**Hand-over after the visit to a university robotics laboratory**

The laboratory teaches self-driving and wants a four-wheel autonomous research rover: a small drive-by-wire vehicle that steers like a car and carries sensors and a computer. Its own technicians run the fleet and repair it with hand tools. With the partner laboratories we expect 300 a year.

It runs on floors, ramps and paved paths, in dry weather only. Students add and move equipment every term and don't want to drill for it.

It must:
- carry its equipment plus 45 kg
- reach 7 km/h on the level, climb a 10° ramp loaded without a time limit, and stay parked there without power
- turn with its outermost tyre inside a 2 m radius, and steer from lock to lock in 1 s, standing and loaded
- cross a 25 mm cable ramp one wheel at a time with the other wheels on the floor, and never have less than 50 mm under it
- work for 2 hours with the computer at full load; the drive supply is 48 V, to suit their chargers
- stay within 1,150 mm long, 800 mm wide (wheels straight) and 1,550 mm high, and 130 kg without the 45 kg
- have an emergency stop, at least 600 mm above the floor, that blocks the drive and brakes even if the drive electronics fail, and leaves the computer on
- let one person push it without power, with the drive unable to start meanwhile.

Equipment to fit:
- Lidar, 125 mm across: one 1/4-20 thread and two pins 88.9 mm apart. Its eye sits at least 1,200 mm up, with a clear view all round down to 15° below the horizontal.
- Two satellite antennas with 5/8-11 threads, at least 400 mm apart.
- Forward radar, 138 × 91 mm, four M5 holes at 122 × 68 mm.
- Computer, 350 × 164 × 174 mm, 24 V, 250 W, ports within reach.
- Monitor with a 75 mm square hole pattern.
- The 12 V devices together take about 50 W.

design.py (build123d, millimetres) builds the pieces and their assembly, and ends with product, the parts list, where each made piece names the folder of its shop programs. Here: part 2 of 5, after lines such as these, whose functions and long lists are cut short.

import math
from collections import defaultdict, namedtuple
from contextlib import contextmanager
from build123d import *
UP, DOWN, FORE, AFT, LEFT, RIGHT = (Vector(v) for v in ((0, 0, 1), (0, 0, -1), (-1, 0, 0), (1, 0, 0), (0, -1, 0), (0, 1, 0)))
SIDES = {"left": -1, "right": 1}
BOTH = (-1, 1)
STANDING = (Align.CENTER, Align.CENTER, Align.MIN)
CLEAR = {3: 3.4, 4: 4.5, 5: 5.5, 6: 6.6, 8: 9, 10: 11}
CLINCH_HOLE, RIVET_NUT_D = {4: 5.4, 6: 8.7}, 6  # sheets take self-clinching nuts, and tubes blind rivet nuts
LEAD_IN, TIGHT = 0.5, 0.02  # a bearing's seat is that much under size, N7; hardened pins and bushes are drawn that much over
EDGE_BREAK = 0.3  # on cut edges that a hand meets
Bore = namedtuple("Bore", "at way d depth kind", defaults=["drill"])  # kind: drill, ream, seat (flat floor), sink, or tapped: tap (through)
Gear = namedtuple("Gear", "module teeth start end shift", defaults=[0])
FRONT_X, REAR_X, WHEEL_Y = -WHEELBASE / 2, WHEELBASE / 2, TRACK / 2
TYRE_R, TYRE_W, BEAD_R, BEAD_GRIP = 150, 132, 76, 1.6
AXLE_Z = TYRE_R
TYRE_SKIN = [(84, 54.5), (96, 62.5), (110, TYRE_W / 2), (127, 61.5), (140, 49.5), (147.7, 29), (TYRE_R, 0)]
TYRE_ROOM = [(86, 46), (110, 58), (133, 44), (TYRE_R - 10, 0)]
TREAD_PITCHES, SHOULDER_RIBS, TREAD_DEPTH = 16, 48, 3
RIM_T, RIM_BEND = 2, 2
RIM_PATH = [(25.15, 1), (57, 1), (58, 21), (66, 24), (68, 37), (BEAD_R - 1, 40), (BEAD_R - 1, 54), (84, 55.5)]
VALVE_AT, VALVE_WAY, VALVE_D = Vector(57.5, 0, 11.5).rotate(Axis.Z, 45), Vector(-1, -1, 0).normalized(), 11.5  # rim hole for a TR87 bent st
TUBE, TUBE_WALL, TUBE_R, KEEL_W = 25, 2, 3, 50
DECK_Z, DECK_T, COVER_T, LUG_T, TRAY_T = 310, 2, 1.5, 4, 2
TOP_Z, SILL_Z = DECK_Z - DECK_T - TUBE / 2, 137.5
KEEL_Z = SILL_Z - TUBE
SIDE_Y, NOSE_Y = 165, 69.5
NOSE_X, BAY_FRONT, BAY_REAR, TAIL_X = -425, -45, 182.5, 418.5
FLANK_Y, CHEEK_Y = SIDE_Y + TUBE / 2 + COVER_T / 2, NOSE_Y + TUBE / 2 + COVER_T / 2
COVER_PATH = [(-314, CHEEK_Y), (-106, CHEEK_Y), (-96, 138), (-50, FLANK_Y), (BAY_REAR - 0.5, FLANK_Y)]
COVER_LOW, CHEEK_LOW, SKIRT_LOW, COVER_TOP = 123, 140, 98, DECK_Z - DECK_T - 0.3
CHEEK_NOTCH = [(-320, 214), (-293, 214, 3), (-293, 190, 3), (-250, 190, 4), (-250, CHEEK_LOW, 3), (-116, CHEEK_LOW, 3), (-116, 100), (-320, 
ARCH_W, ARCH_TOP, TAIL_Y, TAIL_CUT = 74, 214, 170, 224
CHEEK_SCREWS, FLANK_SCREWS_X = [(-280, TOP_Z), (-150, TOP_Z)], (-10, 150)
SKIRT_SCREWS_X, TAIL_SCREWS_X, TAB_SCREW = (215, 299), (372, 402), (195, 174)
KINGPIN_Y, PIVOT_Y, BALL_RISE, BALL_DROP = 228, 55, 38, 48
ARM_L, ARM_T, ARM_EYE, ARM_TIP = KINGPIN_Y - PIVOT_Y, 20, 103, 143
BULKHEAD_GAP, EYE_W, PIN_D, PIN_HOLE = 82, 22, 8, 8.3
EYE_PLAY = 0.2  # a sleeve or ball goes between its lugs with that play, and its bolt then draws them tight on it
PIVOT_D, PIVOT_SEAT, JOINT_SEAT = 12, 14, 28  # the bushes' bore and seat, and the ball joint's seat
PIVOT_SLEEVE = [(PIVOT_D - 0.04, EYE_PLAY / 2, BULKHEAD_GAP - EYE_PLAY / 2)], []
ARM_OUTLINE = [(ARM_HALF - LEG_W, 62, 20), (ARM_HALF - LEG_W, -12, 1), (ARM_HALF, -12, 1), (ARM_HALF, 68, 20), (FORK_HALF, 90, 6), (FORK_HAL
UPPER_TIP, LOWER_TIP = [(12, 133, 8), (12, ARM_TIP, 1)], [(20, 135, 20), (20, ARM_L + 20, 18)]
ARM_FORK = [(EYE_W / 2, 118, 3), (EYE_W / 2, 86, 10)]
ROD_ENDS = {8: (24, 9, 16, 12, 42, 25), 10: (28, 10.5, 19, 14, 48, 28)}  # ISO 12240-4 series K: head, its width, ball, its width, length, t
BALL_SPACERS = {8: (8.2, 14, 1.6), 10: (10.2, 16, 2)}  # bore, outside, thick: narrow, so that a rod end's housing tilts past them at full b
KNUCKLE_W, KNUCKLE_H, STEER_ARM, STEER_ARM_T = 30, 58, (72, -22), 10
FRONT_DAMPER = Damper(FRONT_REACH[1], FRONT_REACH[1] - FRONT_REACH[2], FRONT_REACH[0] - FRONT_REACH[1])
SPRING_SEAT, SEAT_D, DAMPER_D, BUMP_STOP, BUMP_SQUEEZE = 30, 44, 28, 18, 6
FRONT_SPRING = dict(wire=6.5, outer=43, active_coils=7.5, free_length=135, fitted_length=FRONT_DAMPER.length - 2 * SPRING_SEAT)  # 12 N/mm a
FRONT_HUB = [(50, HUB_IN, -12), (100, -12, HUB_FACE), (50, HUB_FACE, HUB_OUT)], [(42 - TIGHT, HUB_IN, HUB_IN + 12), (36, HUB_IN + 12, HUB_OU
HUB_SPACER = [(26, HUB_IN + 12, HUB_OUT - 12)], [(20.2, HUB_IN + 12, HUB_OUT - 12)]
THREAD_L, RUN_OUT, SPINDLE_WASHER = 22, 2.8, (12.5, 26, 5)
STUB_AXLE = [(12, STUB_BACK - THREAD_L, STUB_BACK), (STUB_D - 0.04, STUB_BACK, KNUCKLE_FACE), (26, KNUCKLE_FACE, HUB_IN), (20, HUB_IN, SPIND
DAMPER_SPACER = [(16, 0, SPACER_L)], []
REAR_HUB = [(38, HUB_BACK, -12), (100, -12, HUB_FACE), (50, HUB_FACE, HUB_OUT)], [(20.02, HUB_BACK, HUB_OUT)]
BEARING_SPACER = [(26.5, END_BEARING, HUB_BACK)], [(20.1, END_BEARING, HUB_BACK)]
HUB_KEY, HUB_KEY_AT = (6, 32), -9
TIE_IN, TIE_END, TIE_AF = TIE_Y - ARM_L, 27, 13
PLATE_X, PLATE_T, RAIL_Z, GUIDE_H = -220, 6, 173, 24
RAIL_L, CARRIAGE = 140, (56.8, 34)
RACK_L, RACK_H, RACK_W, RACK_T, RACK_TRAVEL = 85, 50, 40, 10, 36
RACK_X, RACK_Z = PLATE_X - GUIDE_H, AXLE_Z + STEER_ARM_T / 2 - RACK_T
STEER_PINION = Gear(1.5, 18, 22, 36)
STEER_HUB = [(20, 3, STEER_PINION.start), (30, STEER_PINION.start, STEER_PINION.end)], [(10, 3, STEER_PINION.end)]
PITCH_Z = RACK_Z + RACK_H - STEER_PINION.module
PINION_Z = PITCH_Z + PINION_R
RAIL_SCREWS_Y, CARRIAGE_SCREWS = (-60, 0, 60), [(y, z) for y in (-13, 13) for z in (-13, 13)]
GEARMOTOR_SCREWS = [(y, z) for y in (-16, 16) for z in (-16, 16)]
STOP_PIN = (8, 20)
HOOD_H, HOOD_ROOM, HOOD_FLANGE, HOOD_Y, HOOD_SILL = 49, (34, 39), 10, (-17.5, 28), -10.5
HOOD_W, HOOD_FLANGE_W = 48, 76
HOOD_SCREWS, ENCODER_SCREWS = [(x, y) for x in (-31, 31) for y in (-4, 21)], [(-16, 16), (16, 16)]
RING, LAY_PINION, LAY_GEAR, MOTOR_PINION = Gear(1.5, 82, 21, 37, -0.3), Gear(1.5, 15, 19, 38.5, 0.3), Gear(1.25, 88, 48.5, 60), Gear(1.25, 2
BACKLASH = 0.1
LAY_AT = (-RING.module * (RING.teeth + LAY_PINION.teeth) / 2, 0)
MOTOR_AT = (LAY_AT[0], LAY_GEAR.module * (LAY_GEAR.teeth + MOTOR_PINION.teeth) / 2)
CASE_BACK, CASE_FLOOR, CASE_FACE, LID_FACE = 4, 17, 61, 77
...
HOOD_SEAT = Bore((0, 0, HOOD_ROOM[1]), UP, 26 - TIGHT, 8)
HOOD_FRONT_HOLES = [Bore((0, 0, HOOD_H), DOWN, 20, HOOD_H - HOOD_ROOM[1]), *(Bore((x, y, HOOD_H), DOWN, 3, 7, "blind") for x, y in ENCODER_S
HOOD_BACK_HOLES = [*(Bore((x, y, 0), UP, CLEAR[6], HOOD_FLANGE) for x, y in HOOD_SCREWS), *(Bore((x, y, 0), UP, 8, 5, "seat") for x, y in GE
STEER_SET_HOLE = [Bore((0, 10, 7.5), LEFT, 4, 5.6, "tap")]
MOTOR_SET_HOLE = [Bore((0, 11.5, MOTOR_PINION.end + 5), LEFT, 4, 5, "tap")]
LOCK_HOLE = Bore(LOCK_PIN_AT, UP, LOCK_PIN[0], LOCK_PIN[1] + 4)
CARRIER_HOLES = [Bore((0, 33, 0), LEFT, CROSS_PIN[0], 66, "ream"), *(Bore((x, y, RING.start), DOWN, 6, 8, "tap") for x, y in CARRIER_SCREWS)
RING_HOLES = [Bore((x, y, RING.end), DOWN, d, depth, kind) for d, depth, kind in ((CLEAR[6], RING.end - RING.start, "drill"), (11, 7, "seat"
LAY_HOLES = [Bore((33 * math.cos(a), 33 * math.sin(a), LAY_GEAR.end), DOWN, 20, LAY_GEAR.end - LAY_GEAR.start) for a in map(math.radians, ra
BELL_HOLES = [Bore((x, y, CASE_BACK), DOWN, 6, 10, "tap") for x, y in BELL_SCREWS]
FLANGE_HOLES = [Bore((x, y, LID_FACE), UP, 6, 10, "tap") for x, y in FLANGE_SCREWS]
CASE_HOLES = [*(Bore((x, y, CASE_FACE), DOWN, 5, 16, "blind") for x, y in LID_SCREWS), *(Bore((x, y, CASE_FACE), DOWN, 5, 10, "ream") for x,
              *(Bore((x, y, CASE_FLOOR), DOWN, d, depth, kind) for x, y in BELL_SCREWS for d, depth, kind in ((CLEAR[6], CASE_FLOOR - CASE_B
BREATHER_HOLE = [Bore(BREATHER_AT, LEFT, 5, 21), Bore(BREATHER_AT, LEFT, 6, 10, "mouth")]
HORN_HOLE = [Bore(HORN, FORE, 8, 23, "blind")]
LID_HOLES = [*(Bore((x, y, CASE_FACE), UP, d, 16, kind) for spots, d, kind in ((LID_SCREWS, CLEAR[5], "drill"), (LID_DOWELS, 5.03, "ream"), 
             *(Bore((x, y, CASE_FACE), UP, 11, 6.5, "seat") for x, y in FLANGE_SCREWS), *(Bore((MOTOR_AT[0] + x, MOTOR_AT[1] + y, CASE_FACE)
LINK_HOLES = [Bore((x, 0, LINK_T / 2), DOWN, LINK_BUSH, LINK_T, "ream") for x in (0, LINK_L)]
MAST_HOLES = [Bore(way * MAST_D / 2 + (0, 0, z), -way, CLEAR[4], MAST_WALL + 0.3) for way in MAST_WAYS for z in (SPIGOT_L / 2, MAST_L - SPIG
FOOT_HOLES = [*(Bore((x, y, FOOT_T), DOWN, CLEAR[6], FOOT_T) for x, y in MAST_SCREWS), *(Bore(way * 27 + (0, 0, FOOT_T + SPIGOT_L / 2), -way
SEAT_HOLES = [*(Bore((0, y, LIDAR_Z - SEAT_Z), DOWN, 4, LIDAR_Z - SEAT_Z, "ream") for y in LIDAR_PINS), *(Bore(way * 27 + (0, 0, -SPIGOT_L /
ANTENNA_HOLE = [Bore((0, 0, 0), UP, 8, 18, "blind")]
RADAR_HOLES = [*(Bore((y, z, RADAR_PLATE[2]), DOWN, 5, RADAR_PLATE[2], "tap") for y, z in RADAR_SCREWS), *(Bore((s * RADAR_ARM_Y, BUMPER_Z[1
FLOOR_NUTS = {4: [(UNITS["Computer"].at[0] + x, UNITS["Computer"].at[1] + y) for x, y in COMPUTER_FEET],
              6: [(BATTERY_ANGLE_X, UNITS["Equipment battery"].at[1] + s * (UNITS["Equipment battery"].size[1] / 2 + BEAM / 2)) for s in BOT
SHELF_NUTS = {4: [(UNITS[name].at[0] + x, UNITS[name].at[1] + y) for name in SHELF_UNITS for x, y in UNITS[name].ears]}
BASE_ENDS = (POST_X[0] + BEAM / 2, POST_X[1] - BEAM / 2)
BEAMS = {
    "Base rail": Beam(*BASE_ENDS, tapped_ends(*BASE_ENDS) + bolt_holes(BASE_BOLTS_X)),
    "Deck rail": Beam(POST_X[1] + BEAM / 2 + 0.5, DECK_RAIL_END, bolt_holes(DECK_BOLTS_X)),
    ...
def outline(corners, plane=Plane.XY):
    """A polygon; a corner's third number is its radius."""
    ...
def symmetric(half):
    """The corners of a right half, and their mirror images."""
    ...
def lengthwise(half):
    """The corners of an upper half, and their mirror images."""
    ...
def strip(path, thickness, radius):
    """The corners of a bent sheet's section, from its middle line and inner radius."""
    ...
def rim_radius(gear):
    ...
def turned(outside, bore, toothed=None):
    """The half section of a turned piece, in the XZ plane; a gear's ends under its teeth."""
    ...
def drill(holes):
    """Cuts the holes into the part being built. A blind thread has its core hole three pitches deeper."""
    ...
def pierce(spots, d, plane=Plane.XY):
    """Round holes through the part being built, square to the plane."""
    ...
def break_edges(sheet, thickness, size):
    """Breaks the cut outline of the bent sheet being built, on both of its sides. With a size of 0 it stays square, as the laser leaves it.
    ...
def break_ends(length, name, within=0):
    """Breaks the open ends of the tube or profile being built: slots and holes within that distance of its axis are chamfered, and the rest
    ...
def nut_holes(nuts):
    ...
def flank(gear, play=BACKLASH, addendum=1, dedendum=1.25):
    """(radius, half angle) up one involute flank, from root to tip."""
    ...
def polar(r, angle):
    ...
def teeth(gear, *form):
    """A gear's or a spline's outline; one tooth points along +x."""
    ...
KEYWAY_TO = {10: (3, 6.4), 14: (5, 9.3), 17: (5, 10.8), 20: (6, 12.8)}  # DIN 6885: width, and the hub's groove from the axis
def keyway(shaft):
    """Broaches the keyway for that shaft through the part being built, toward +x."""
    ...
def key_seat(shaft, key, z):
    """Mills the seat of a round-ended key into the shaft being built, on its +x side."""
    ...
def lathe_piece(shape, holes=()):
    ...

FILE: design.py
# ---- Covers

def make_deck():
    edge = COVER_T / 2
    plan = [(NOSE_X, CHEEK_Y + edge, 4), *((x - edge, y + edge, 4) for x, y in COVER_PATH[1:4]), (TAIL_X + COVER_T, FLANK_Y + edge, 3)]
    with BuildPart() as deck:
        extrude(outline(lengthwise(plan)), DECK_T)
        pierce(DECK_BOLTS, CLEAR[6])
        pierce([DECK_WAY], DECK_WAY_D)
        nut_holes(DECK_NUTS)
    return deck.part


def side_cover(side, edge):
    """Narrow beside the steered wheels, wide round the battery. The battery slides out behind it."""
    with BuildPart() as cover:
        extrude(outline(strip([(x, side * y) for x, y in COVER_PATH], COVER_T, COVER_T), Plane.XY.offset(COVER_LOW)), COVER_TOP - COVER_LOW)
        extrude(outline(CHEEK_NOTCH, Plane.XZ), 100, both=True, mode=Mode.SUBTRACT)
        break_edges(cover, COVER_T, edge)
        pierce(CHEEK_SCREWS + [(x, z) for x in FLANK_SCREWS_X for z in (TOP_Z, SILL_Z)], CLEAR[4], Plane.XZ)
    return cover.part


def make_left_cover(edge=EDGE_BREAK):
    return side_cover(SIDES["left"], edge)


def make_right_cover(edge=EDGE_BREAK):
    return side_cover(SIDES["right"], edge)


def make_skirt():
    """From the battery bay to the rear axle; turned over, it serves the other side."""
    front, arch, rear = BAY_REAR + 1.5, REAR_X - ARCH_W / 2, REAR_X - 0.5
    with BuildPart() as skirt:
        extrude(outline([(front, SKIRT_LOW, 2), (arch, SKIRT_LOW, 2), (arch, ARCH_TOP, 30), (rear, ARCH_TOP), (rear, COVER_TOP), (front, COVER_TOP)]), COVER_T)
        pierce([TAB_SCREW, *((x, TOP_Z) for x in SKIRT_SCREWS_X)], CLEAR[4])
    return skirt.part


def make_rear_cover(edge=EDGE_BREAK):
    """Wraps the tail and comes off aft. Behind the tyres its sides are cut away, so that the axle can roll"""
    with BuildPart() as cover:
        extrude(outline(strip(lengthwise([(REAR_X + 0.5, FLANK_Y), (TAIL_X + COVER_T / 2, FLANK_Y)]), COVER_T, COVER_T), Plane.XY.offset(SKIRT_LOW)), COVER_TOP - SKIRT_LOW)
        with Locations(*((TAIL_X, s * (TAIL_Y + 10), TAIL_CUT) for s in BOTH)):
            Box(200, 20, TAIL_CUT, align=(Align.CENTER, Align.CENTER, Align.MAX), mode=Mode.SUBTRACT)
        break_edges(cover, COVER_T, edge)
        pierce([(x, TOP_Z) for x in TAIL_SCREWS_X], CLEAR[4], Plane.XZ)
        drill([Bore(RELEASE_AT, FORE, GROMMET_D, COVER_T)])
    return cover.part


def make_box_base(edge=EDGE_BREAK):
    """Floor and end walls of the black box; a stop button, the isolator, the charge socket and the aerial sit in its rear wall."""
    front, rear, top = BOX_X[0] + BOX_T / 2, BOX_X[1] - BOX_T / 2, BOX_TOP - DECK_Z - BOX_T - 0.8
    with BuildPart() as base:
        extrude(outline(strip([(front, top), (front, BOX_T / 2), (rear, BOX_T / 2), (rear, top)], BOX_T, BOX_T), Plane.XZ), BOX_Y - BOX_T - 0.5, both=True)
        break_edges(base, BOX_T, edge)
        pierce(BOX_UNIT_SCREWS, CLEAR[4])
        pierce([(BOARD_AT[0] + x, BOARD_AT[1] + y) for x, y in BOARD_HOLES], 4.2)
        pierce([DECK_WAY], DECK_WAY_D)
        drill([Bore((BOX_X[1], y, PANEL_UNIT_Z - DECK_Z), FORE, PANEL_HOLE, BOX_T) for y in PANEL_UNITS.values()])
        drill([Bore(AERIAL_AT - UP * DECK_Z, FORE, 6.5, BOX_T)])
        drill([Bore((BOX_X[0], BOX_WAY[0], BOX_WAY[1] - DECK_Z), AFT, GROMMET_D, BOX_T)])
    return base.part


def make_box_lid(edge=EDGE_BREAK):
    wall = BOX_Y - BOX_T / 2
    with BuildPart() as lid:
        path = symmetric([(BOX_Y + BOX_FOOT, BOX_T / 2), (wall, BOX_T / 2), (wall, BOX_TOP - DECK_Z - BOX_T / 2)])
        extrude(outline(strip(path, BOX_T, BOX_T), Plane.YZ.offset(BOX_X[0])), BOX_X[1] - BOX_X[0])
        break_edges(lid, BOX_T, edge)
        pierce(BOX_SCREWS, CLEAR[4])
    return lid.part


# ---- Wheels, front suspension and steering

def rim_section():
    return outline(strip(RIM_PATH, RIM_T, RIM_BEND), Plane.XZ)


def rim_half(holes):
    with BuildPart() as rim:
        revolve(rim_section(), Axis.Z)
        drill(holes)
    return rim.part


def make_outer_rim():
    return rim_half(RIM_HOLES + VALVE_HOLE)


def make_inner_rim():
    return rim_half(RIM_HOLES)


def wishbone(tip, holes):
    with BuildPart() as arm:
        extrude(outline(symmetric(ARM_FORK + ARM_OUTLINE + tip)), ARM_T / 2, both=True)
        drill(holes)
    return arm.part


def make_wishbone():
    """The upper arm. It pivots about x, the spring passes through it, and its rod end only pulls and pushes."""
    return wishbone(UPPER_TIP, UPPER_ARM_HOLES)


def make_lower_wishbone():
    """Holds the damper in its fork, and in its eye the ball joint that carries the wheel's load."""
    return wishbone(LOWER_TIP, LOWER_ARM_HOLES)


def make_pivot_sleeve():
    """Clamped between the bulkheads by the pivot bolt; a wishbone's bushes turn on it."""
    return lathe_piece(PIVOT_SLEEVE, PIVOT_HOLE)


def make_upright():
    """The knuckle's post between the two ball joints; the stub axle goes through it."""
    with BuildPart() as upright:
        with BuildSketch():
            RectangleRounded(KNUCKLE_W, KNUCKLE_W, 2)
        extrude(amount=KNUCKLE_H / 2, both=True)
        drill(UPRIGHT_HOLES)
    return upright.part


def make_steering_arm():
    """Splayed inward, so that the inner wheel turns further; turned over, it serves the other side."""
    half, (x, y) = KNUCKLE_W / 2, STEER_ARM
    with BuildPart() as arm:
        extrude(outline([(half, -13), (x + 7, y - 15, 11), (x + 16, y + 7, 11), (half, 13)]), STEER_ARM_T / 2, both=True)
        drill(STEER_ARM_HOLE)
    return arm.part


def make_stub_axle():
    return lathe_piece(STUB_AXLE)


def make_front_hub():
    return lathe_piece(FRONT_HUB, STUD_HOLES)


def make_hub_spacer():
    return lathe_piece(HUB_SPACER)


def make_spindle_washer():
    bore, outside, thickness = SPINDLE_WASHER
    with BuildPart() as washer:
        Cylinder(outside / 2, thickness, align=STANDING)
        pierce([(0, 0)], bore)
    return washer.part


def make_damper_spacer():
    return lathe_piece(DAMPER_SPACER, SPACER_HOLE)


def coil(spring):
    with BuildPart() as tube:
        with BuildSketch():
            Circle(spring["outer"] / 2)
            Circle(spring["outer"] / 2 - spring["wire"], mode=Mode.SUBTRACT)
        extrude(amount=spring["fitted_length"])
    return tube.part


def make_front_spring():
    return coil(FRONT_SPRING)


def make_rear_spring():
    return coil(REAR_SPRING)


def hexagon_rod(name):
    with BuildPart() as rod:
        with BuildSketch(Plane.YZ):
            RegularPolygon(TIE_AF / 2, 6, major_radius=False)
        extrude(amount=ROD_LENGTHS[name] / 2 - TIE_END, both=True)
        drill(ROD_HOLES[name])
    return rod.part


def make_tie_rod():
    return hexagon_rod("Tie rod")  # right-hand threads at both ends, so toe is set by half turns of a rod end, 0.5 deg each


def make_panhard_rod():
    """Holds the rear axle sideways."""
    return hexagon_rod("Panhard rod")


RACK_GAPS = 19


def make_rack():
    """An L milled from bar: teeth on the upright leg, which is screwed to the carriage; the tie rods sit on the other."""
    m, slope = STEER_PINION.module, math.tan(math.radians(20))
    half = math.pi * m / 4 + BACKLASH / 2
    with BuildPart() as rack:
        extrude(outline([(0, 0), (0, RACK_H), (RACK_T, RACK_H), (RACK_T, RACK_T, 1), (RACK_W, RACK_T), (RACK_W, 0)], Plane.XZ), RACK_L / 2, both=True)
        with BuildSketch(Plane.YZ):
            with Locations((0, PITCH_Z - RACK_Z)), GridLocations(math.pi * m, 0, RACK_GAPS, 1):
                Polygon(*symmetric([(half - 1.25 * m * slope, -1.25 * m), (half + m * slope, m)]), align=None)
        extrude(amount=RACK_T, mode=Mode.SUBTRACT)
        drill(RACK_HOLES)
    return rack.part


def gear_piece(blank, gear, shaft=None, holes=()):
    with BuildPart() as wheel:
        revolve(turned(*blank, toothed=gear), Axis.Z)
        if shaft:
            keyway(shaft)
        drill(holes)
        with BuildSketch(Plane.XY.offset(gear.start)):
            add(teeth(gear))
            Circle(rim_radius(gear) - 0.3, mode=Mode.SUBTRACT)
        extrude(amount=gear.end - gear.start)
    return wheel.part


def make_steering_pinion():
    return gear_piece(STEER_HUB, STEER_PINION, 10, STEER_SET_HOLE)


def make_steering_plate():
    """Carries rail, stops, gearmotor and hood; its origin is the pinion's axis in its front face."""
    low = KEEL_Z + TUBE / 2 + 0.5 - PINION_Z
    with BuildPart() as plate:
        extrude(outline(symmetric([(50, low, 4), (79, RAIL_Z - PINION_Z - 25, 8), (79, RAIL_Z - PINION_Z + 14, 8), (42, 34, 8)])), -PLATE_T)
        pierce([(0, 0)], 28.2)
        pierce(GEARMOTOR_SCREWS, CLEAR[4])
        drill(PLATE_HOLES)
    return plate.part


def hood_plan(width):
    return outline(symmetric([(width / 2, y, 2) for y in HOOD_Y]))


def make_pinion_hood():
    """Guards the pinion, holds its outer bearing and carries the encoder; in the steering plate's frame."""
    room, depth = HOOD_ROOM
    with BuildPart() as hood:
        extrude(hood_plan(HOOD_FLANGE_W), HOOD_FLANGE)
        extrude(hood_plan(HOOD_W), HOOD_H)
        with Locations((0, HOOD_SILL)):
            Box(2 * HOOD_FLANGE_W, room, depth, align=(Align.CENTER, Align.MAX, Align.MIN), mode=Mode.SUBTRACT)
        drill([Bore((0, 0, 0), UP, room, depth), HOOD_SEAT, *HOOD_FRONT_HOLES, *HOOD_BACK_HOLES])
        lead_ins([HOOD_SEAT])
    return hood.part


# ---- Rear axle

def case_room():
    with BuildSketch() as room:
        for centre, radius in CASE_ROOMS:
            with Locations(centre):
                Circle(radius)
        fillet([v for v in room.vertices() if sum(abs(math.dist(c, (v.X, v.Y)) - r) < 0.01 for c, r in CASE_ROOMS) == 2], 5)
    return room.sketch


CASE_SEATS = [Bore((0, 0, CASE_FLOOR), DOWN, 92, CASE_FLOOR - CASE_BACK), Bore((*LAY_AT, CASE_FLOOR), DOWN, 32 - TIGHT, 9), Bore((*LAY_AT, CASE_FLOOR), DOWN, 25, 10)]
LID_SEATS = [Bore((0, 0, CASE_FACE), UP, 47.02, 12 + WAVE_GAP), Bore((0, 0, CASE_FACE), UP, 38, 16), Bore((*LAY_AT, CASE_FACE), UP, 32.02, 9 + WAVE_GAP), Bore((*MOTOR_AT, CASE_FACE), UP, 34, 16)]  # the bearings slide in their seats, H7
MOTOR_PILOT = [Bore((*MOTOR_AT, LID_FACE), DOWN, MOTOR_SPIGOT + 0.06, 2.5)]


def lead_ins(seats):
    for seat in seats:
        with Locations(Plane(seat.at, z_dir=seat.way)):
            Cone(seat.d / 2 + LEAD_IN, seat.d / 2, LEAD_IN, align=STANDING, mode=Mode.SUBTRACT)


def make_gear_case():
    with BuildPart() as case:
        extrude(outline(CASE_OUTLINE, Plane.XY.offset(CASE_BACK)), CASE_FACE - CASE_BACK)
        extrude(Plane.XY.offset(CASE_FLOOR) * case_room(), CASE_FACE - CASE_FLOOR, dir=UP, mode=Mode.SUBTRACT)
        drill(CASE_SEATS + CASE_HOLES + BREATHER_HOLE + HORN_HOLE)
        lead_ins(CASE_SEATS[1:2])
    return case.part


def make_case_lid():
    with BuildPart() as lid:
        extrude(outline(LID_OUTLINE, Plane.XY.offset(CASE_FACE)), LID_FACE - CASE_FACE)
        drill(LID_SEATS + MOTOR_PILOT + LID_HOLES)
        lead_ins([LID_SEATS[0], LID_SEATS[2], *MOTOR_PILOT])
    return lid.part


def make_axle_bell():
    return lathe_piece(BELL, BELL_HOLES)


def make_tube_flange():
    return lathe_piece(TUBE_FLANGE, FLANGE_HOLES)


def make_left_axle_tube():
    return lathe_piece(AXLE_TUBES["left"])


def make_right_axle_tube():
    return lathe_piece(AXLE_TUBES["right"])


def make_axle_bracket():
    eye, damper = LINK_X + LINK_L - REAR_X, (DAMPER_X - REAR_X, DAMPER_LOW - AXLE_Z)
    with BuildPart() as bracket:
        extrude(outline([(eye - 14, -LINK_RISE - 14, 12), (damper[0] + 14, -LINK_RISE - 14, 12), (damper[0] + 14, damper[1] + 14, 12), (30, damper[1] + 18, 6), (30, 22, 30), (eye + 12, LINK_RISE + 14, 12), (eye - 14, LINK_RISE + 14, 12), (-30, 12, 25), (-30, -12, 25)]), LUG_T)
        pierce([(0, 0)], AXLE_OD + 0.3)
        pierce([(eye, -LINK_RISE), (eye, LINK_RISE)], LINK_HOLE)
        pierce([damper], PIN_HOLE)
    return bracket.part


def planet_room():
    with BuildSketch(Plane.XY.offset(PLANET_FLOOR)) as room:
        RectangleRounded(*PLANET_ROOM)
    return room.sketch


def make_carrier():
    """A side gear's hub runs in its floor. The slot holds the planets in line for the cross pin, and its flats take their thrust washers."""
    with BuildPart() as carrier:
        revolve(turned(*CARRIER), Axis.Z)
        extrude(planet_room(), RING.start - PLANET_FLOOR, mode=Mode.SUBTRACT)
        drill([LOCK_HOLE, *CARRIER_HOLES])
    return carrier.part


def make_ring_gear():
    """The final gear; it closes the differential's carrier and is its second trunnion."""
    return gear_piece(RING_BLANK, RING, holes=RING_HOLES)


def make_layshaft():
    with BuildPart() as shaft:
        add(gear_piece(LAYSHAFT, LAY_PINION))
        key_seat(LAY_SEAT, LAY_KEY, LAY_KEY_AT)
    return shaft.part


def make_lay_gear():
    return gear_piece(LAY_BLANK, LAY_GEAR, LAY_SEAT, LAY_HOLES)


def make_motor_pinion():
    return gear_piece(MOTOR_BLANK, MOTOR_PINION, MOTOR_SHAFT[0], MOTOR_SET_HOLE)


def half_shaft(side):
    """Its hardened spline floats in the side gear and passes the seal without touching the lip; a key drives the hub."""
    with BuildPart() as shaft:
        revolve(turned(*HALF_SHAFTS[side]), Axis.Z)
        with BuildSketch(Plane.XY.offset(DIFF_FROM_WHEEL[side] + SPLINE.start)):
            Circle(SEAL_D)
            add(teeth(SPLINE, SPLINE_PLAY, 1.1), mode=Mode.SUBTRACT)
        extrude(amount=SPLINE.end - SPLINE.start, mode=Mode.SUBTRACT)
        key_seat(20, HUB_KEY, HUB_KEY_AT)
    return shaft.part


def make_left_half_shaft():
    return half_shaft("left")


def make_right_half_shaft():
    return half_shaft("right")


def make_rear_hub():
    with BuildPart() as hub:
        revolve(turned(*REAR_HUB), Axis.Z)
        keyway(20)
        drill(STUD_HOLES)
    return hub.part


def make_bearing_spacer():
    """Between the rear hub and the wheel bearing's inner ring."""
    return lathe_piece(BEARING_SPACER)


def make_rear_link():
    with BuildPart() as link:
        with BuildSketch() as plan:
            with Locations((0, 0), (LINK_L, 0)):
                Circle(LINK_EYE)
            Rectangle(LINK_L, 18, align=(Align.MIN, Align.CENTER))
            fillet([v for v in plan.vertices() if abs(abs(v.Y) - 9) < 0.01], 20)
        extrude(amount=LINK_T / 2, both=True)
        drill(LINK_HOLES)
    return link.part


# ---- Cabin

def beam_section():
    with BuildSketch() as section:
        RectangleRounded(BEAM, BEAM, BEAM_R)
        with PolarLocations(0, 4):
            Polygon(*symmetric(SLOT[::-1]), align=None, mode=Mode.SUBTRACT)
        Circle(CORE_D / 2, mode=Mode.SUBTRACT)
        with GridLocations(2 * CORNER_HOLE[0], 2 * CORNER_HOLE[0], 2, 2):
            Circle(CORNER_HOLE[1] / 2, mode=Mode.SUBTRACT)
    return section.sketch


def beam(name):
    start, end, holes, mitres = BEAMS[name]
    with BuildPart() as rail:
        extrude(Plane.YZ.offset(start - BEAM) * beam_section(), end - start + 2 * BEAM, dir=AFT)
        for x, mitre, keep in zip((start, end), mitres, (Keep.TOP, Keep.BOTTOM)):
            split(bisect_by=Plane((x, 0, 0), z_dir=AFT.rotate(Axis.Y, mitre)), keep=keep)
        break_ends(rail, name, SLOT[1][1] + 0.5)
        drill(holes)
    return rail.part


def make_base_rail():
    return beam("Base rail")


def make_deck_rail():
    return beam("Deck rail")


def make_cross_rail():
    return beam("Cross rail")


def make_nose_rail():
    return beam("Nose rail")


def make_post():
    return beam("Post")


def make_waist_rail():
    return beam("Waist rail")


def make_waist_cross_rail():
    return beam("Waist cross rail")


def make_roof_rail():
    return beam("Roof rail")


def make_front_pillar():
    return beam("Front pillar")


def make_rear_pillar():
    return beam("Rear pillar")


def make_bumper_rail():
    return beam("Bumper rail")


def make_radar_arm():
    return beam("Radar arm")


def notched(front, rear, notch_front, notch_rear):
    """A level's sheet, with its corners cut out for the uprights."""
    inner = CROSS_L / 2 - 1
    return outline(lengthwise([(front, inner, 3), (notch_front, inner, 2), (notch_front, SHEET_Y, 3), (notch_rear, SHEET_Y, 3), (notch_rear, inner, 2), (rear, inner, 3)]))


def make_floor():
    with BuildPart() as floor:
        extrude(notched(NOSE_X + 3, POST_X[1] + 12, BASE_ENDS[0] + BEAM + 1, BASE_ENDS[1] - BEAM - 1), SHEET_T)
        pierce([(x, s * SIDE_Y) for x in FLOOR_SCREWS_X for s in BOTH], CLEAR[6])
        nut_holes(FLOOR_NUTS)
    return floor.part


def make_shelf():
    with BuildPart() as shelf:
        extrude(notched(NOSE_X + 3, WAIST_END - 3, PILLARS["Front pillar"][0] + 19, PILLARS["Rear pillar"][0] - 20), SHEET_T)
        pierce([(x, s * SIDE_Y) for x in SHELF_SCREWS_X for s in BOTH] + [(x, -SIDE_Y) for x in CONVERTER_ANGLES_X] + [(x, SIDE_Y) for x in GUARD_SCREWS_X], CLEAR[6])
        pierce(SHELF_WAYS, GROMMET_D)
        pierce([(POST_X[1], s * SIDE_Y) for s in BOTH], 15)
        nut_holes(SHELF_NUTS)
    return shelf.part

def make_roof():
    with BuildPart() as roof:
        extrude(outline(lengthwise([(x, SHEET_Y + 2, 4) for x in ROOF_X])), SHEET_T)
        pierce([(x, s * SIDE_Y) for x in ROOF_SCREWS_X for s in BOTH] + [(MAST_X + x, y) for x, y in MAST_SCREWS], CLEAR[6])
        pierce([(x, 0) for x in ANTENNA_X], CLEAR[8])
        pierce([ROOF_WAY], GROMMET_D)
    return roof.part


def make_front_panel():
    top, inner = WAIST_Z - BEAM / 2 - 0.5, CROSS_L / 2 - 1
    with BuildPart() as panel:
        extrude(outline(symmetric([(SHEET_Y, PANEL_Z, 3), (SHEET_Y, top - BEAM - 1, 3), (inner, top - BEAM - 1, 2), (inner, top, 3)])), SHEET_T)
        pierce([(s * SIDE_Y, z) for s in BOTH for z in PANEL_SCREWS_Z], CLEAR[6])
    return panel.part


SCREEN_WINDOW = (90, 62)


def make_screen_plate():
    """Lies on the rear pillars; y runs up them."""
    with BuildPart() as plate:
        extrude(outline(symmetric([(SHEET_Y, v, 4) for v in SCREEN_PLATE])), SHEET_T)
        pierce([(s * SIDE_Y, v) for s in BOTH for v in SCREEN_SCREWS], CLEAR[6])
        pierce(VESA, CLEAR[4])
        with BuildSketch():
            with Locations(SCREEN_WINDOW):
                SlotOverall(50, 24)
        extrude(amount=SHEET_T, mode=Mode.SUBTRACT)
    return plate.part


def make_wiring_guard():
    wall = CROSS_L / 2 - 2
    with BuildPart() as guard:
        extrude(outline(strip([(SHEET_Y, 1.5), (wall, 1.5), (wall, GUARD_TOP - SHELF_TOP)], SHEET_T, SHEET_T), Plane.YZ.offset(GUARD_X[0])), GUARD_X[1] - GUARD_X[0])
        pierce([(x, SIDE_Y) for x in GUARD_SCREWS_X], CLEAR[6])
    return guard.part


def make_radar_plate():
    with BuildPart() as plate:
        with BuildSketch():
            RectangleRounded(*RADAR_PLATE[:2], 8)
        extrude(amount=RADAR_PLATE[2])
        drill(RADAR_HOLES)
    return plate.part


def make_mast():
    with BuildPart() as mast:
        with BuildSketch():
            Circle(MAST_D / 2)
            Circle(MAST_D / 2 - MAST_WALL, mode=Mode.SUBTRACT)
        extrude(amount=MAST_L)
        drill(MAST_HOLES)
    return mast.part


def make_mast_foot():
    return lathe_piece(MAST_FOOT, FOOT_HOLES)


def make_lidar_seat():
    """One 1/4-20 screw and two pins 88.9 apart take the lidar's foot."""
    return lathe_piece(LIDAR_SEAT, SEAT_HOLES)


def make_antenna_foot():
    return lathe_piece(ANTENNA_FOOT)


def make_antenna_post():
    return lathe_piece(ANTENNA_POST, ANTENNA_HOLE)


def make_controller_board():
    with BuildPart() as board:
        with BuildSketch():
            Rectangle(*BOARD[:2])
        extrude(amount=BOARD[2])
        pierce(BOARD_HOLES, 3.2)
    return board.part


# ---- Standard parts

HEADS = {  # across, high, key
    "Cap screw": {3: (5.5, 3, 2.5), 4: (7, 4, 3), 5: (8.5, 5, 4), 6: (10, 6, 5), 8: (13, 8, 6), 10: (16, 10, 8)},
    "Button screw": {3: (5.7, 1.65, 2), 4: (7.6, 2.2, 2.5), 5: (9.5, 2.75, 3), 6: (10.5, 3.3, 4), 8: (14, 4.4, 5)},
}
NUTS = {8: (13, 6.8, 9.2), 10: (16, 8.4, 11.4), 12: (18, 10.8, 14.4)}  # across flats, thread, high
WASHERS = {6: (6.4, 12, 1.6), 8: (8.4, 16, 1.6)}
BEARINGS = {6000: (10, 15.1, 26, 8), 6002: (15, 20.4, 32, 9), 6004: (20, 27, 42, 12), 6005: (25, 32, 47, 12)}  # bore, inner ring, outside, width
SEALED_BEARINGS = (6000, 6004)  # those outside the gear case's grease


def revolved(corners):
    with BuildPart() as piece:
        revolve(outline(corners, Plane.XZ), Axis.Z)
    return piece.part


def ring(bore, outside, start, end, edge=0):
    r, big = bore / 2, outside / 2
    if not edge:
        return revolved([(r, start), (big, start), (big, end), (r, end)])
    return revolved([(r, start + edge), (r + edge, start), (big - edge, start), (big, start + edge), (big, end - edge), (big - edge, end), (r + edge, end), (r, end - edge)])


def hexagon(across, start, end, mode=Mode.ADD):
    with BuildSketch(Plane.XY.offset(start)) as sketch:
        RegularPolygon(across / 2, 6, major_radius=False)
    extrude(sketch.sketch, end - start, mode=mode)


def shank(d, length):
    return [(0, -length), (0.4 * d, -length), (d / 2, 0.1 * d - length), (d / 2, 0)]


def socket_screw(body, top, key, depth):
    with BuildPart() as screw:
        revolve(outline([*body, (0, top)], Plane.XZ), Axis.Z)
        hexagon(key, top - depth, top, Mode.SUBTRACT)
    return screw.part


def make_cap_screw(d, length):
    across, high, key = HEADS["Cap screw"][d]
    return socket_screw([*shank(d, length), (across / 2, 0), (across / 2, 0.9 * high), (0.45 * across, high)], high, key, 0.55 * high)


def make_button_screw(d, length):
    across, high, key = HEADS["Button screw"][d]
    return socket_screw([*shank(d, length), (across / 2, 0), (across / 2, 0.15 * high), (0.4 * across, 0.6 * high), (0.62 * key, high)], high, key, 0.6 * high)


def make_countersunk_screw(d, length):
    return socket_screw([*shank(d, length)[:3], (d / 2, -0.62 * d), (1.12 * d, 0)], 0, 5, 3)


def make_set_screw(d, length):
    return socket_screw(shank(d, length), 0, d / 2, 1.6)


def make_hexagon_bolt(length):
    with BuildPart() as bolt:
        revolve(outline([*shank(10, length), (0, 0)], Plane.XZ), Axis.Z)
        hexagon(NUTS[10][0], 0, 6.4)
    return bolt.part


def make_lock_nut(d):
    across, thread, high = NUTS[d]
    with BuildPart() as nut:
        hexagon(across, 0, thread)
        with Locations((0, 0, thread)):
            Cone(0.47 * across, 0.4 * across, high - thread, align=STANDING)
        pierce([(0, 0)], d)
    return nut.part


def make_thin_nut(d):
    with BuildPart() as nut:
        hexagon(NUTS[d][0], 0, d / 2)
        pierce([(0, 0)], d)
    return nut.part


def make_clinch_nut(d):
    across, high = {4: (7.9, 2), 6: (11, 4)}[d]
    return revolved([(d / 2, -0.9), (CLINCH_HOLE[d] / 2, -0.9), (CLINCH_HOLE[d] / 2, 0), (across / 2, 0), (across / 2, high), (d / 2, high)])


def make_rivet_nut():
    """Its head lies flush at z = 0."""
    return revolved([(2.1, 0), (RIVET_NUT_D / 2, 0), (RIVET_NUT_D / 2, -10), (2, -10), (2, -4), (2.1, -4)])


def make_washer(d):
    return ring(*WASHERS[d][:2], 0, WASHERS[d][2])


def make_ball_spacer(d):
    return ring(*BALL_SPACERS[d][:2], 0, BALL_SPACERS[d][2])


def make_dowel(d, length):
    return revolved([(0, 0), (0.4 * d, 0), (d / 2, 0.1 * d), (d / 2, length - 0.1 * d), (0.4 * d, length), (0, length)])


def make_cross_pin():
    with BuildPart() as pin:
        add(make_dowel(CROSS_PIN[0] - 0.03, CROSS_PIN[1]))
        pierce([(0, CROSS_PIN[1] / 2 + LOCK_PIN_AT[1])], LOCK_PIN[0] + 0.1, Plane.XZ)
    return pin.part


def make_lock_pin():
    """A slotted spring pin, drawn as it sits in its hole."""
    with BuildPart() as pin:
        add(ring(1.8, LOCK_PIN[0] + TIGHT, 0, LOCK_PIN[1], 0.2))
        Box(LOCK_PIN[0], 0.3, 2 * LOCK_PIN[1], align=(Align.MIN, Align.CENTER, Align.CENTER), mode=Mode.SUBTRACT)
    return pin.part


def make_side_washer():
    return ring(SIDE_HUB[0] + 0.1, SIDE_WASHER[0], -SIDE_WASHER[1], 0)


def make_planet_washer():
    return ring(CROSS_PIN[0] + 0.2, PLANET_WASHER[0], -PLANET_WASHER[1], 0)


def make_wave_washer(outside):
    """Three waves, drawn squeezed to its gap; free, it is twice as high."""
    thick, inner, outer = 0.4, WAVE_WASHERS[outside] / 2, outside / 2 - 0.25

    def section(angle):
        z = (WAVE_GAP - thick) * (1 - math.cos(math.radians(3 * angle))) / 2
        return Wire.make_polygon([Vector(r, 0, z + h).rotate(Axis.Z, angle) for r, h in ((inner, 0), (outer, 0), (outer, thick), (inner, thick))])

    with BuildPart() as washer:
        add([Solid.make_loft([section(start + a) for a in range(0, 61, 10)], ruled=True) for start in range(0, 360, 60)])
    return washer.part


def make_stop_pin():
    return make_dowel(STOP_PIN[0] + TIGHT, STOP_PIN[1])


def make_inner_ring(size):
    bore, middle, _, width = BEARINGS[size]
    return ring(bore, middle, 0, width, 0.3)


def make_outer_ring(size):
    _, middle, outside, width = BEARINGS[size]
    return ring(middle + 0.6, outside, 0, width, 0.3)


def make_key(width, length):
    with BuildPart() as key:
        with BuildSketch():
            SlotOverall(length, width)
        extrude(amount=width)
    return key.part


def make_circlip():
    with BuildPart() as clip:
        add(ring(36.5, 44.5, 0, 1.75))
        Box(30, 7, 4, align=(Align.MIN, Align.CENTER, Align.CENTER), mode=Mode.SUBTRACT)
    return clip.part


def make_shaft_seal():
    return revolved([(14.1, 0), (14.1, 7), (12, 7), (12, 1.5), (11, 1.5), (10.5, 6), (SEAL_D / 2 + 0.4, 6), (SEAL_D / 2 - 0.3, 4.5), (SEAL_D / 2 + 0.4, 2.5), (SEAL_D / 2 + 0.4, 0)])


def make_breather():
    with BuildPart() as breather:
        revolve(outline([(1, -8), (3, -8), (3, 0), (4.5, 0), (4.5, 9, 2), (0, 9), (0, 7), (1, 7)], Plane.XZ), Axis.Z)
        hexagon(10, 0, 3)
        drill([Bore((0, 0, -8), UP, 2, 15), Bore((5, 0, 5.5), FORE, 1.5, 10)])
    return breather.part


def make_pivot_bush():
    bore, seat = PIVOT_D / 2 + 0.01, PIVOT_SEAT / 2
    return revolved([(bore, -12), (seat - 0.3, -12), (seat + TIGHT, -11.5), (seat + TIGHT, 0), (10, 0), (10, 1), (bore, 1)])


LINK_BALL, DAMPER_BALL, JOINT_BALL = 19, 16, 18


def make_link_bush():
    """The rubber, bonded round its sleeve's ball; the thin outer shell is drawn with it"""
    with BuildPart() as bush:
        add(revolved(lengthwise([(8.2, 4.7), (8.9, LINK_T / 2), (LINK_BUSH / 2 - 0.5, LINK_T / 2), (LINK_BUSH / 2 + 0.2, LINK_T / 2 - 0.5)])))
        Sphere(LINK_BALL / 2 + 0.02, mode=Mode.SUBTRACT)
    return bush.part


def sleeved_ball(ball, collar, bore):
    with BuildPart() as sleeve:
        Sphere(ball / 2)
        Cylinder(collar / 2, EYE_W - EYE_PLAY)
        pierce([(0, 0)], bore)
    return sleeve.part


def make_link_sleeve():
    return sleeved_ball(LINK_BALL, 14, 10.2)


def make_damper_ball():
    return sleeved_ball(DAMPER_BALL, 11, PIN_D + 0.1)


def make_ball_joint():
    """The housing. It is pressed into the lower wishbone from below, so the wheel's load draws its flange on to the arm. Its boot is not drawn"""
    seat, half = JOINT_SEAT / 2, ARM_T / 2
    with BuildPart() as housing:
        add(revolved([(0, -half - 3), (seat + 2, -half - 3), (seat + 2, -half), (seat + TIGHT, -half), (seat + TIGHT, half - 0.5), (seat - 0.5, half), (9.5, half), (7, 5.7), (0, 5.7)]))
        Sphere(JOINT_BALL / 2 + 0.04, mode=Mode.SUBTRACT)
    return housing.part


STUD_SEAT, STUD_THREAD = BALL_DROP - KNUCKLE_H / 2, 15


def make_ball_stud():
    """Its collar is drawn tight against the upright, and the load pulls along it."""
    with BuildPart() as stud:
        Sphere(JOINT_BALL / 2)
        Cylinder(5, STUD_SEAT + STUD_THREAD, align=STANDING)
        chamfer(stud.edges().group_by(Axis.Z)[-1], 1)
        hexagon(NUTS[10][0], STUD_SEAT - 5, STUD_SEAT)
    return stud.part


def make_rod_end(d):
    """The housing: the ball's bore runs along z, the shank along -y."""
    head, width, ball, _, length, _ = ROD_ENDS[d]
    with BuildPart() as housing:
        Cylinder(head / 2, width)
        with Locations(Plane.XZ):
            Cylinder(d / 2, length, align=STANDING)
        Sphere(ball / 2 + 0.04, mode=Mode.SUBTRACT)
    return housing.part


def make_rod_end_ball(d):
    _, _, ball, width, _, _ = ROD_ENDS[d]
    with BuildPart() as inner:
        Sphere(ball / 2)
        Box(ball + 2, ball + 2, width, mode=Mode.INTERSECT)
        pierce([(0, 0)], d + 0.1)
    return inner.part


def damper_end(section):
    """A ball's eye about x at the origin, and what follows it along z. With its ball it is 24.8 across, and the preload ring's bore is 26.4."""
    with BuildPart() as end:
        Cylinder(11.5, 9, rotation=(0, 90, 0))
        revolve(outline([(0, 8.5), (7, 8.5), (7, 16), *section], Plane.XZ), Axis.Z)
        Sphere(DAMPER_BALL / 2 + 0.04, mode=Mode.SUBTRACT)
    return end.part


ROD_GUIDE, PISTON_H = SPRING_SEAT + 4, 6


def tube_end(damper):
    return damper.length - damper.bump - ROD_GUIDE - BUMP_STOP + BUMP_SQUEEZE


def piston_top(damper):
    return tube_end(damper) - 5 - PISTON_H - damper.droop


def damper_tube(damper):
    """Threaded M28 for the preload ring. The piston's room ends at full bump and at full droop."""
    r, end, top = DAMPER_D / 2, tube_end(damper), piston_top(damper) - damper.bump
    return damper_end([(r, 20), (r, end - 1), (r - 1, end), (4.05, end), (4.05, end - 5), (10.1, end - 5), (10.1, top), (0, top)])


def damper_rod(damper):
    tip, r = damper.length - piston_top(damper), SEAT_D / 2
    return damper_end([(7, SPRING_SEAT - 7), (r, SPRING_SEAT - 3), (r, SPRING_SEAT), (DAMPER_D / 2, SPRING_SEAT), (DAMPER_D / 2, ROD_GUIDE), (4, ROD_GUIDE), (4, tip - PISTON_H), (10, tip - PISTON_H), (10, tip), (0, tip)])


def make_bump_stop():
    return revolved([(4, ROD_GUIDE), (12, ROD_GUIDE), (9, ROD_GUIDE + BUMP_STOP, 2), (4, ROD_GUIDE + BUMP_STOP)])


def make_preload_ring():
    with BuildPart() as nut:
        add(ring(DAMPER_D, SEAT_D, SPRING_SEAT - 6, SPRING_SEAT))
        pierce([polar(SEAT_D / 2 + 1, math.radians(a)) for a in range(30, 360, 60)], 5)
    return nut.part


def make_front_damper():
    return damper_tube(FRONT_DAMPER)


def make_front_damper_rod():
    return damper_rod(FRONT_DAMPER)


def make_rear_damper():
    return damper_tube(REAR_DAMPER)


def make_rear_damper_rod():
    return damper_rod(REAR_DAMPER)


def make_slot_nut():
    """A hammer nut: it drops into the slot and turns a quarter. z = 0 is the profile's face, and x runs along the slot."""
    with BuildPart() as nut:
        revolve(outline([(3, -0.6), (3.9, -0.6), (3.9, -2.2), (8, -2.2), (8, -5.2), (5.5, -7.2), (3, -7.2)], Plane.XZ), Axis.Z)
        Box(7.9, 20, 20, mode=Mode.INTERSECT)
    return nut.part


def make_corner_bracket():
    """Its faces lie on z = 0 and x = 0."""
    with BuildPart() as bracket:
        extrude(outline([(0, 0), (BEAM, 0), (BEAM, 5), (5, BEAM), (0, BEAM)], Plane.XZ), ANGLE_W / 2, both=True)
        with Locations((4, 0, 4)):
            Box(BEAM, ANGLE_W - 8, BEAM, align=(Align.MIN, Align.CENTER, Align.MIN), mode=Mode.SUBTRACT)
        drill([Bore((BEAM / 2, 0, 0), UP, CLEAR[6], 4), Bore((0, 0, BEAM / 2), AFT, CLEAR[6], 4)])
    return bracket.part


def make_grommet(hole, sheet):
    r = hole / 2
    return revolved([(r - 2.5, -2, 1), (r + 1.2, -2), (r + 1.2, 0), (r, 0), (r, sheet), (r + 3, sheet), (r + 3, sheet + 2.5, 1), (r - 2.5, sheet + 2.5, 1)])


def make_standoff():
    return ring(3, 4.2, 0, 10)


def make_cable_tie():
    return ring(MAST_D, MAST_D + 2.4, -2.4, 2.4)


def make_rubber_mount():
    return revolved([(0, -10), (2, -10), (2, 0), (7.5, 0), (7.5, ISOLATOR_H), (2, ISOLATOR_H), (2, 3), (0, 3)])


# ---- Bought units

def make_tyre():
    """Swept grooves across the crown, and close ribs down both shoulders."""
    with BuildPart() as tyre:
        with BuildSketch(Plane.XZ):
            with BuildLine():
                skin = Spline(*TYRE_SKIN, *((r, -z) for r, z in TYRE_SKIN[-2::-1]))
                Spline(*TYRE_ROOM, *((r, -z) for r, z in TYRE_ROOM[-2::-1]))
                for s in BOTH:
                    Polyline(*((r, s * z) for r, z in (TYRE_SKIN[0], (79, 53.5), (BEAD_R - BEAD_GRIP, 51), (BEAD_R - BEAD_GRIP, 44), TYRE_ROOM[0])))
            make_face()
        revolve(axis=Axis.Z)

        def groove(stations, width, depth):
            sections = []
            for along, angle in stations:
                point, way = skin @ along, skin % along
                out = Vector(-way.Y, 0, way.X)
                middle = Vector(point.X, 0, point.Y)
                sections.append(Wire.make_polygon([(middle + out * h + RIGHT * (w * width / 2)).rotate(Axis.Z, angle) for h, w in ((-depth, -1), (-depth, 1), (3, 1), (3, -1))]))
            return Solid.make_loft(sections)

        pitch = 360 / TREAD_PITCHES
        for s in BOTH:
            crown = groove([(0.5 + s * a, b) for a, b in ((-0.012, 9), (0.025, 4.5), (0.07, 1.5), (0.12, 0.2), (0.17, 0))], 4, TREAD_DEPTH)
            rib = groove([(0.5 + s * a, b) for a, b in ((0.18, 0), (0.24, 0.4), (0.3, 1.2), (0.36, 2.4))], 3, TREAD_DEPTH / 2)
            add([crown.rotate(Axis.Z, (k + s / 4) * pitch) for k in range(TREAD_PITCHES)] + [rib.rotate(Axis.Z, (k + 0.4) * 360 / SHOULDER_RIBS) for k in range(SHOULDER_RIBS)], mode=Mode.SUBTRACT)
    return tyre.part


def make_valve():
    """The inner tube's bent stem, whose cap looks out of the wheel along +x."""
    r, stem, bend, reach = VALVE_D / 2, 3.8, 8, 15
    with BuildPart() as valve:
        add(revolved([(0, -2.8), (r + 0.6, -2.8), (r + 0.6, -1.5), (r, -1.5), (r, 1.8), (r + 0.5, 2.1), (stem + 0.4, reach - bend), (0, reach - bend)]))
        with BuildSketch(Plane.XY.offset(reach - bend)):
            Circle(stem)
        revolve(axis=Axis((bend, 0, reach - bend), RIGHT), revolution_arc=90)
        with Locations(Plane((bend, 0, reach), z_dir=AFT)):
            Cylinder(stem, 12, align=STANDING)
        with Locations(Plane((bend + 12, 0, reach), z_dir=AFT)):
            Cylinder(stem + 0.7, 10, align=STANDING)
    return valve.part


def bevel_gear(count, mate, back, hub):
    """A straight bevel gear whose apex is the origin and whose axis is +z; Tredgold's teeth."""
    cone, length = math.atan2(count, mate), BEVEL_MODULE * math.hypot(count, mate) / 2
    spur = Gear(BEVEL_MODULE, count / math.cos(cone), 0, 0)
    lean = lambda r: cone + math.atan((r - spur.module * spur.teeth / 2) / length)
    side = [(math.tan(lean(min(r, spur.module * (spur.teeth / 2 + 0.8)))), half / math.cos(cone) - 0.1 / count) for r, half in flank(spur)]
    rays = [polar(slope, 2 * math.pi * k / count + s * half) for k in range(count) for s in BOTH for slope, half in side[::-s]]
    on_cone = lambda distance, rise: (distance * math.sin(cone) + rise * math.cos(cone), distance * math.cos(cone) - rise * math.sin(cone))
    toe, heel, toe_root, heel_root = on_cone(0.68 * length, 2.5), on_cone(length, 2.5), on_cone(0.68 * length, -2.4), on_cone(length, -3.4)
    with BuildPart() as wheel:
        add(Solid.make_loft([Wire.make_polygon([(x * z, y * z, z) for x, y in rays]) for z in (4, 28)], ruled=True))
        revolve(outline([(0, toe_root[1]), toe_root, toe, heel, heel_root, (0, heel_root[1])], Plane.XZ), Axis.Z, mode=Mode.INTERSECT)
        with Locations((0, 0, heel_root[1] - 1)):
            Cylinder(hub / 2, back - heel_root[1] + 1, align=STANDING)
    return wheel.part


def make_side_gear():
    """Its hub is its pilot, and is broached through for the half shaft's spline, with a lead-in."""
    (hub, end), back = SIDE_HUB, DIFF_ROOM - SIDE_WASHER[1] - TOOTH_PLAY
    with BuildPart() as gear:
        add(bevel_gear(SIDE_TEETH, PLANET_TEETH, back, 34))
        revolve(turned([(hub - 0.05, back - 1, end)], []), Axis.Z)
        extrude(teeth(SPLINE, -SPLINE_PLAY, 1.25, 1), end, dir=UP, mode=Mode.SUBTRACT)
        with Locations((0, 0, end - 1.5)):
            Cone(SPLINE_MINOR / 2 - 0.1, SPLINE_MINOR / 2 + 1.4, 1.5, align=STANDING, mode=Mode.SUBTRACT)
    return gear.part


def make_planet_gear():
    back, bore = PLANET_ROOM[1] / 2 - PLANET_WASHER[1] - TOOTH_PLAY, CROSS_PIN[0] + 0.03
    with BuildPart() as gear:
        add(bevel_gear(PLANET_TEETH, SIDE_TEETH, back, PLANET_WASHER[0]))
        pierce([(0, 0)], bore)
        lead_ins([Bore((0, 0, back), DOWN, bore, 0)])
    return gear.part


MOTOR_L, MOTOR_R = 134, 42
RELEASE_END = (MOTOR_R + 16, 0, 88)  # where the release cable's sheath ends


def make_drive_motor():
    """With the parking brake and the encoder on its tail; z = 0 is its flange, its glands point to -y, and the brake's release lever to +x."""
    r, spigot, (x, _, sheath) = MOTOR_R, MOTOR_SPIGOT / 2, RELEASE_END
    with BuildPart() as motor:
        with BuildSketch():
            RectangleRounded(MOTOR_FRAME, MOTOR_FRAME, 8)
        extrude(amount=8)
        revolve(outline([(7.1, -2), (spigot - 0.5, -2), (spigot, -1.5), (spigot, 0), (r, 0), (r, 98), (r - 2, 98), (r - 2, 100), (r, 100), (r, 124), (30, 124), (30, MOTOR_L, 3), (7.1, MOTOR_L)], Plane.XZ), Axis.Z)
        for z in MOTOR_SOCKETS.values():
            with Locations(Plane((0, 2 - r, z), z_dir=LEFT)):
                Cylinder(5.5, 2 + SOCKET_L, align=STANDING)
        with Locations((x - 6, 0, sheath + 4), (x - 6, 0, sheath + 30)):
            Box(24, 12, 3, align=STANDING)
        with Locations(RELEASE_END):
            Cylinder(3.5, 10, align=STANDING)
            Cylinder(1, 30, align=STANDING)
        drill([Bore((0, 0, -2), UP, MOTOR_SHAFT[0] + 0.2, MOTOR_L + 2)])
        pierce(MOTOR_SCREWS, CLEAR[5])
    return motor.part


def keyed_shaft(d, start, end, key):
    """A motor's shaft as sold, with its key toward +x."""
    with BuildPart() as shaft:
        revolve(outline([(0, start), (d / 2 - 0.5, start), (d / 2 - 0.01, start + 0.5), (d / 2 - 0.01, end - 0.5), (d / 2 - 0.5, end), (0, end)], Plane.XZ), Axis.Z)
        with BuildSketch(Plane.YZ):
            with Locations((0, sum(key) / 2)):
                SlotOverall(key[1] - key[0], KEYWAY_TO[d][0], rotation=90)
        extrude(amount=KEYWAY_TO[d][1] - 0.3)
    return shaft.part


def make_drive_rotor():
    d, length = MOTOR_SHAFT
    return keyed_shaft(d, -length, MOTOR_L - 2, (2 - length, -5))


GEARMOTOR_L, GEARMOTOR_GLAND = 134, (34.5, 0, -72)


def make_steering_motor():
    """z = 0 is its face; the planetary head, then the motor, lie toward -z."""
    with BuildPart() as motor:
        revolve(outline([(5.1, 2), (14, 2), (14, 0), (28, 0), (28, -52), (26, -52), (26, -55), (28.5, -55), (28.5, -GEARMOTOR_L, 3), (0, -GEARMOTOR_L), (0, -40), (5.1, -40)], Plane.XZ), Axis.Z)
        with Locations(Plane(GEARMOTOR_GLAND, z_dir=FORE)):
            Cylinder(6, 2 + SOCKET_L, align=STANDING)
        drill([Bore((x, y, 0), DOWN, 4, 10) for x, y in GEARMOTOR_SCREWS])
    return motor.part


def make_steering_shaft():
    return keyed_shaft(10, -39.8, PLATE_T + HOOD_H + 13, (PLATE_T + 5, PLATE_T + STEER_PINION.end - 1))


def make_encoder():
    with BuildPart() as encoder:
        revolve(outline([(7.1, 0), (18, 0), (18, 22, 2), (0, 22), (0, 18.1), (7.1, 18.1)], Plane.XZ), Axis.Z)
        with Locations(Plane((0, 16, 12), z_dir=RIGHT)):
            Cylinder(4.5, 8, align=STANDING)
        with BuildSketch() as ears:
            for x, y in ENCODER_SCREWS:
                SlotCenterPoint((0.85 * x, 0.85 * y), (x, y), 8)
        extrude(ears.sketch, 2)
        pierce(ENCODER_SCREWS, CLEAR[3])
    return encoder.part


def make_encoder_hub():
    return revolved([(4.99, 0.2), (7, 0.2), (7, 18), (0, 18), (0, 13), (4.99, 13)])


RAIL_H, RAIL_SEAT = 12.5, 7.2
GUIDE = [(7.5, 0), (7.5, 6), (6, 7.5), (6, 9), (7.5, 10.5), (7.5, RAIL_H)]


def make_linear_rail():
    with BuildPart() as rail:
        extrude(outline(symmetric(GUIDE), Plane.YZ), RAIL_L / 2, both=True)
        drill([Bore((x, 0, RAIL_H), DOWN, d, depth) for x in RAIL_SCREWS_Y for d, depth in ((CLEAR[4], RAIL_H), (7.5, RAIL_H - RAIL_SEAT))])
    return rail.part


def make_carriage():
    with BuildPart() as carriage:
        with Locations((0, 0, 4.5)):
            Box(*CARRIAGE, GUIDE_H - 4.5, align=STANDING)
        extrude(outline(symmetric([(y + 0.05, z + 0.05 * (z == RAIL_H)) for y, z in GUIDE]), Plane.YZ), 30, both=True, mode=Mode.SUBTRACT)
        drill([Bore((x, y, GUIDE_H), DOWN, 4, 6) for x, y in CARRIAGE_SCREWS])
    return carriage.part


def cased(name, radius=3, ears=True):
    """A unit's case with its sockets, and with ears at its foot."""
    unit = UNITS[name]
    with BuildPart() as case:
        Box(*unit.size, align=STANDING)
        fillet(case.edges().filter_by(Axis.Z), radius)
        for point, way in unit.sockets.values():
            with Locations(Plane(point, z_dir=way)):
                Cylinder(4.5, SOCKET_L, align=STANDING)
        for x, y in unit.ears if ears else []:
            with Locations((x, y)):
                Box(*((18, 12) if abs(x) > unit.size[0] / 2 else (12, 18)), 2, align=STANDING)
                Cylinder(CLEAR[4] / 2, 2, align=STANDING, mode=Mode.SUBTRACT)
    return case.part


def walled(name, back, screw=4, ear=2):
    """A unit that hangs on a wall by its ears; back is the side of x that lies on the wall."""
    unit = UNITS[name]
    with BuildPart() as driver:
        add(cased(name, 2, ears=False))
        for y, z in unit.ears:
            with Locations(Plane((back * unit.size[0] / 2, y, z), z_dir=FORE * back)):
                Box(24, 24, ear, align=STANDING)
                Cylinder(CLEAR[screw] / 2, ear, align=STANDING, mode=Mode.SUBTRACT)
    return driver.part


def ribbed(name, pitch, width, depth, radius=3):
    """Cooling grooves across the top, along y."""
    unit = UNITS[name]
    with BuildPart() as case:
        add(cased(name, radius))
        with Locations((0, 0, unit.size[2])), GridLocations(pitch, 0, int(unit.size[0] / pitch) - 1, 1):
            Box(width, unit.size[1] - 24, 2 * depth, mode=Mode.SUBTRACT)
    return case.part


def seam(plane, width, height, radius):
    """Cuts the joint between a case and its lid round the part being built; the case's section there lies about the plane's origin."""
    with BuildSketch(plane) as groove:
        Rectangle(width + 1, height + 1)
        RectangleRounded(width - 1.6, height - 1.6, radius - 0.8, mode=Mode.SUBTRACT)
    extrude(groove.sketch, 0.5, both=True, mode=Mode.SUBTRACT)


def screw_heads(plane, spots):
    """A unit's own pan head screws, on the part being built."""
    with Locations(*(plane.location * Pos(spot) for spot in spots)):
        Cone(3.5, 2.8, 2, align=STANDING)
        with Locations((0, 0, 1)):
            Box(3.6, 0.8, 1, align=STANDING, mode=Mode.SUBTRACT)
            Box(0.8, 3.6, 1, align=STANDING, mode=Mode.SUBTRACT)


def make_traction_battery():
    with BuildPart() as battery:
        add(cased("Traction battery", 5))
        extrude(outline(symmetric([(50, -149), (50, -168, 6)])[::-1], Plane.XY.offset(55)), 12)
        with Locations((0, -155, 55)):
            Box(80, 10, 12, align=STANDING, mode=Mode.SUBTRACT)
        drill([Bore((x, y, 0), UP, 6, 12) for x, y in TRACTION_SCREWS])
    return battery.part


def make_traction_driver():
    return walled("Traction driver", -1)


def make_steering_driver():
    return walled("Steering driver", 1)


def make_steering_fuse():
    return walled("Steering fuse", -1)


def make_charge_fuse():
    return walled("Charge fuse", -1)


def make_control_fuse():
    return cased("Control fuse")


def make_contactor():
    return cased("Contactor", 8)


def make_main_fuse():
    return cased("Main fuse")


def make_control_converter():
    return cased("Control converter")


def make_receiver():
    return cased("Receiver")


PANEL_DEPTH = 34


def panel_unit(head, depth=PANEL_DEPTH):
    """An M22 barrel that goes through the wall toward -z, and what the hand meets."""
    return revolved([(0, -depth), (10.5, -depth), (10.5, -12), (11, -12), (11, 0), *head])


MUSHROOM = [(15, 0), (15, 8), (9, 9), (9, 15), (20, 16), (20, 22, 3), (12, 27), (0, 28)]


def make_stop_button():
    return panel_unit(MUSHROOM)


def make_stop_station():
    """A stop button's case; one hangs behind the shelf and one on the cabin's front. The front one's spare entries stay closed"""
    with BuildPart() as case:
        add(walled("Stop station", -1, 6, SHEET_T))
        with Locations((0, 0, UNITS["Stop station"].size[2])):
            Cylinder(11, PANEL_DEPTH, align=(Align.CENTER, Align.CENTER, Align.MAX), mode=Mode.SUBTRACT)
    return case.part


def make_station_button():
    return panel_unit(MUSHROOM)


def make_release_lever():
    """Squeezed against the pillar, it holds the parking brake off through its Bowden cable, and its contact holds the stop loop open; its spring closes the brake when the hand lets go. x runs up the pillar"""
    x, y, z = LEVER_GLAND
    with BuildPart() as lever:
        extrude(outline([(0, 0), (0, SHEET_T), (x, SHEET_T), (x, 30, 4), (80, 30), (175, 36, 3), (175, 28, 3), (70, 22), (70, 0)], Plane.XZ), 14, both=True)
        with Locations(*(Plane((x, s * y, z), z_dir=FORE) for s in BOTH)):
            Cylinder(4.5, SOCKET_L, align=STANDING)
        drill([Bore((at, 0, SHEET_T), DOWN, CLEAR[6], SHEET_T) for at in LEVER_SCREWS_X])
    return lever.part
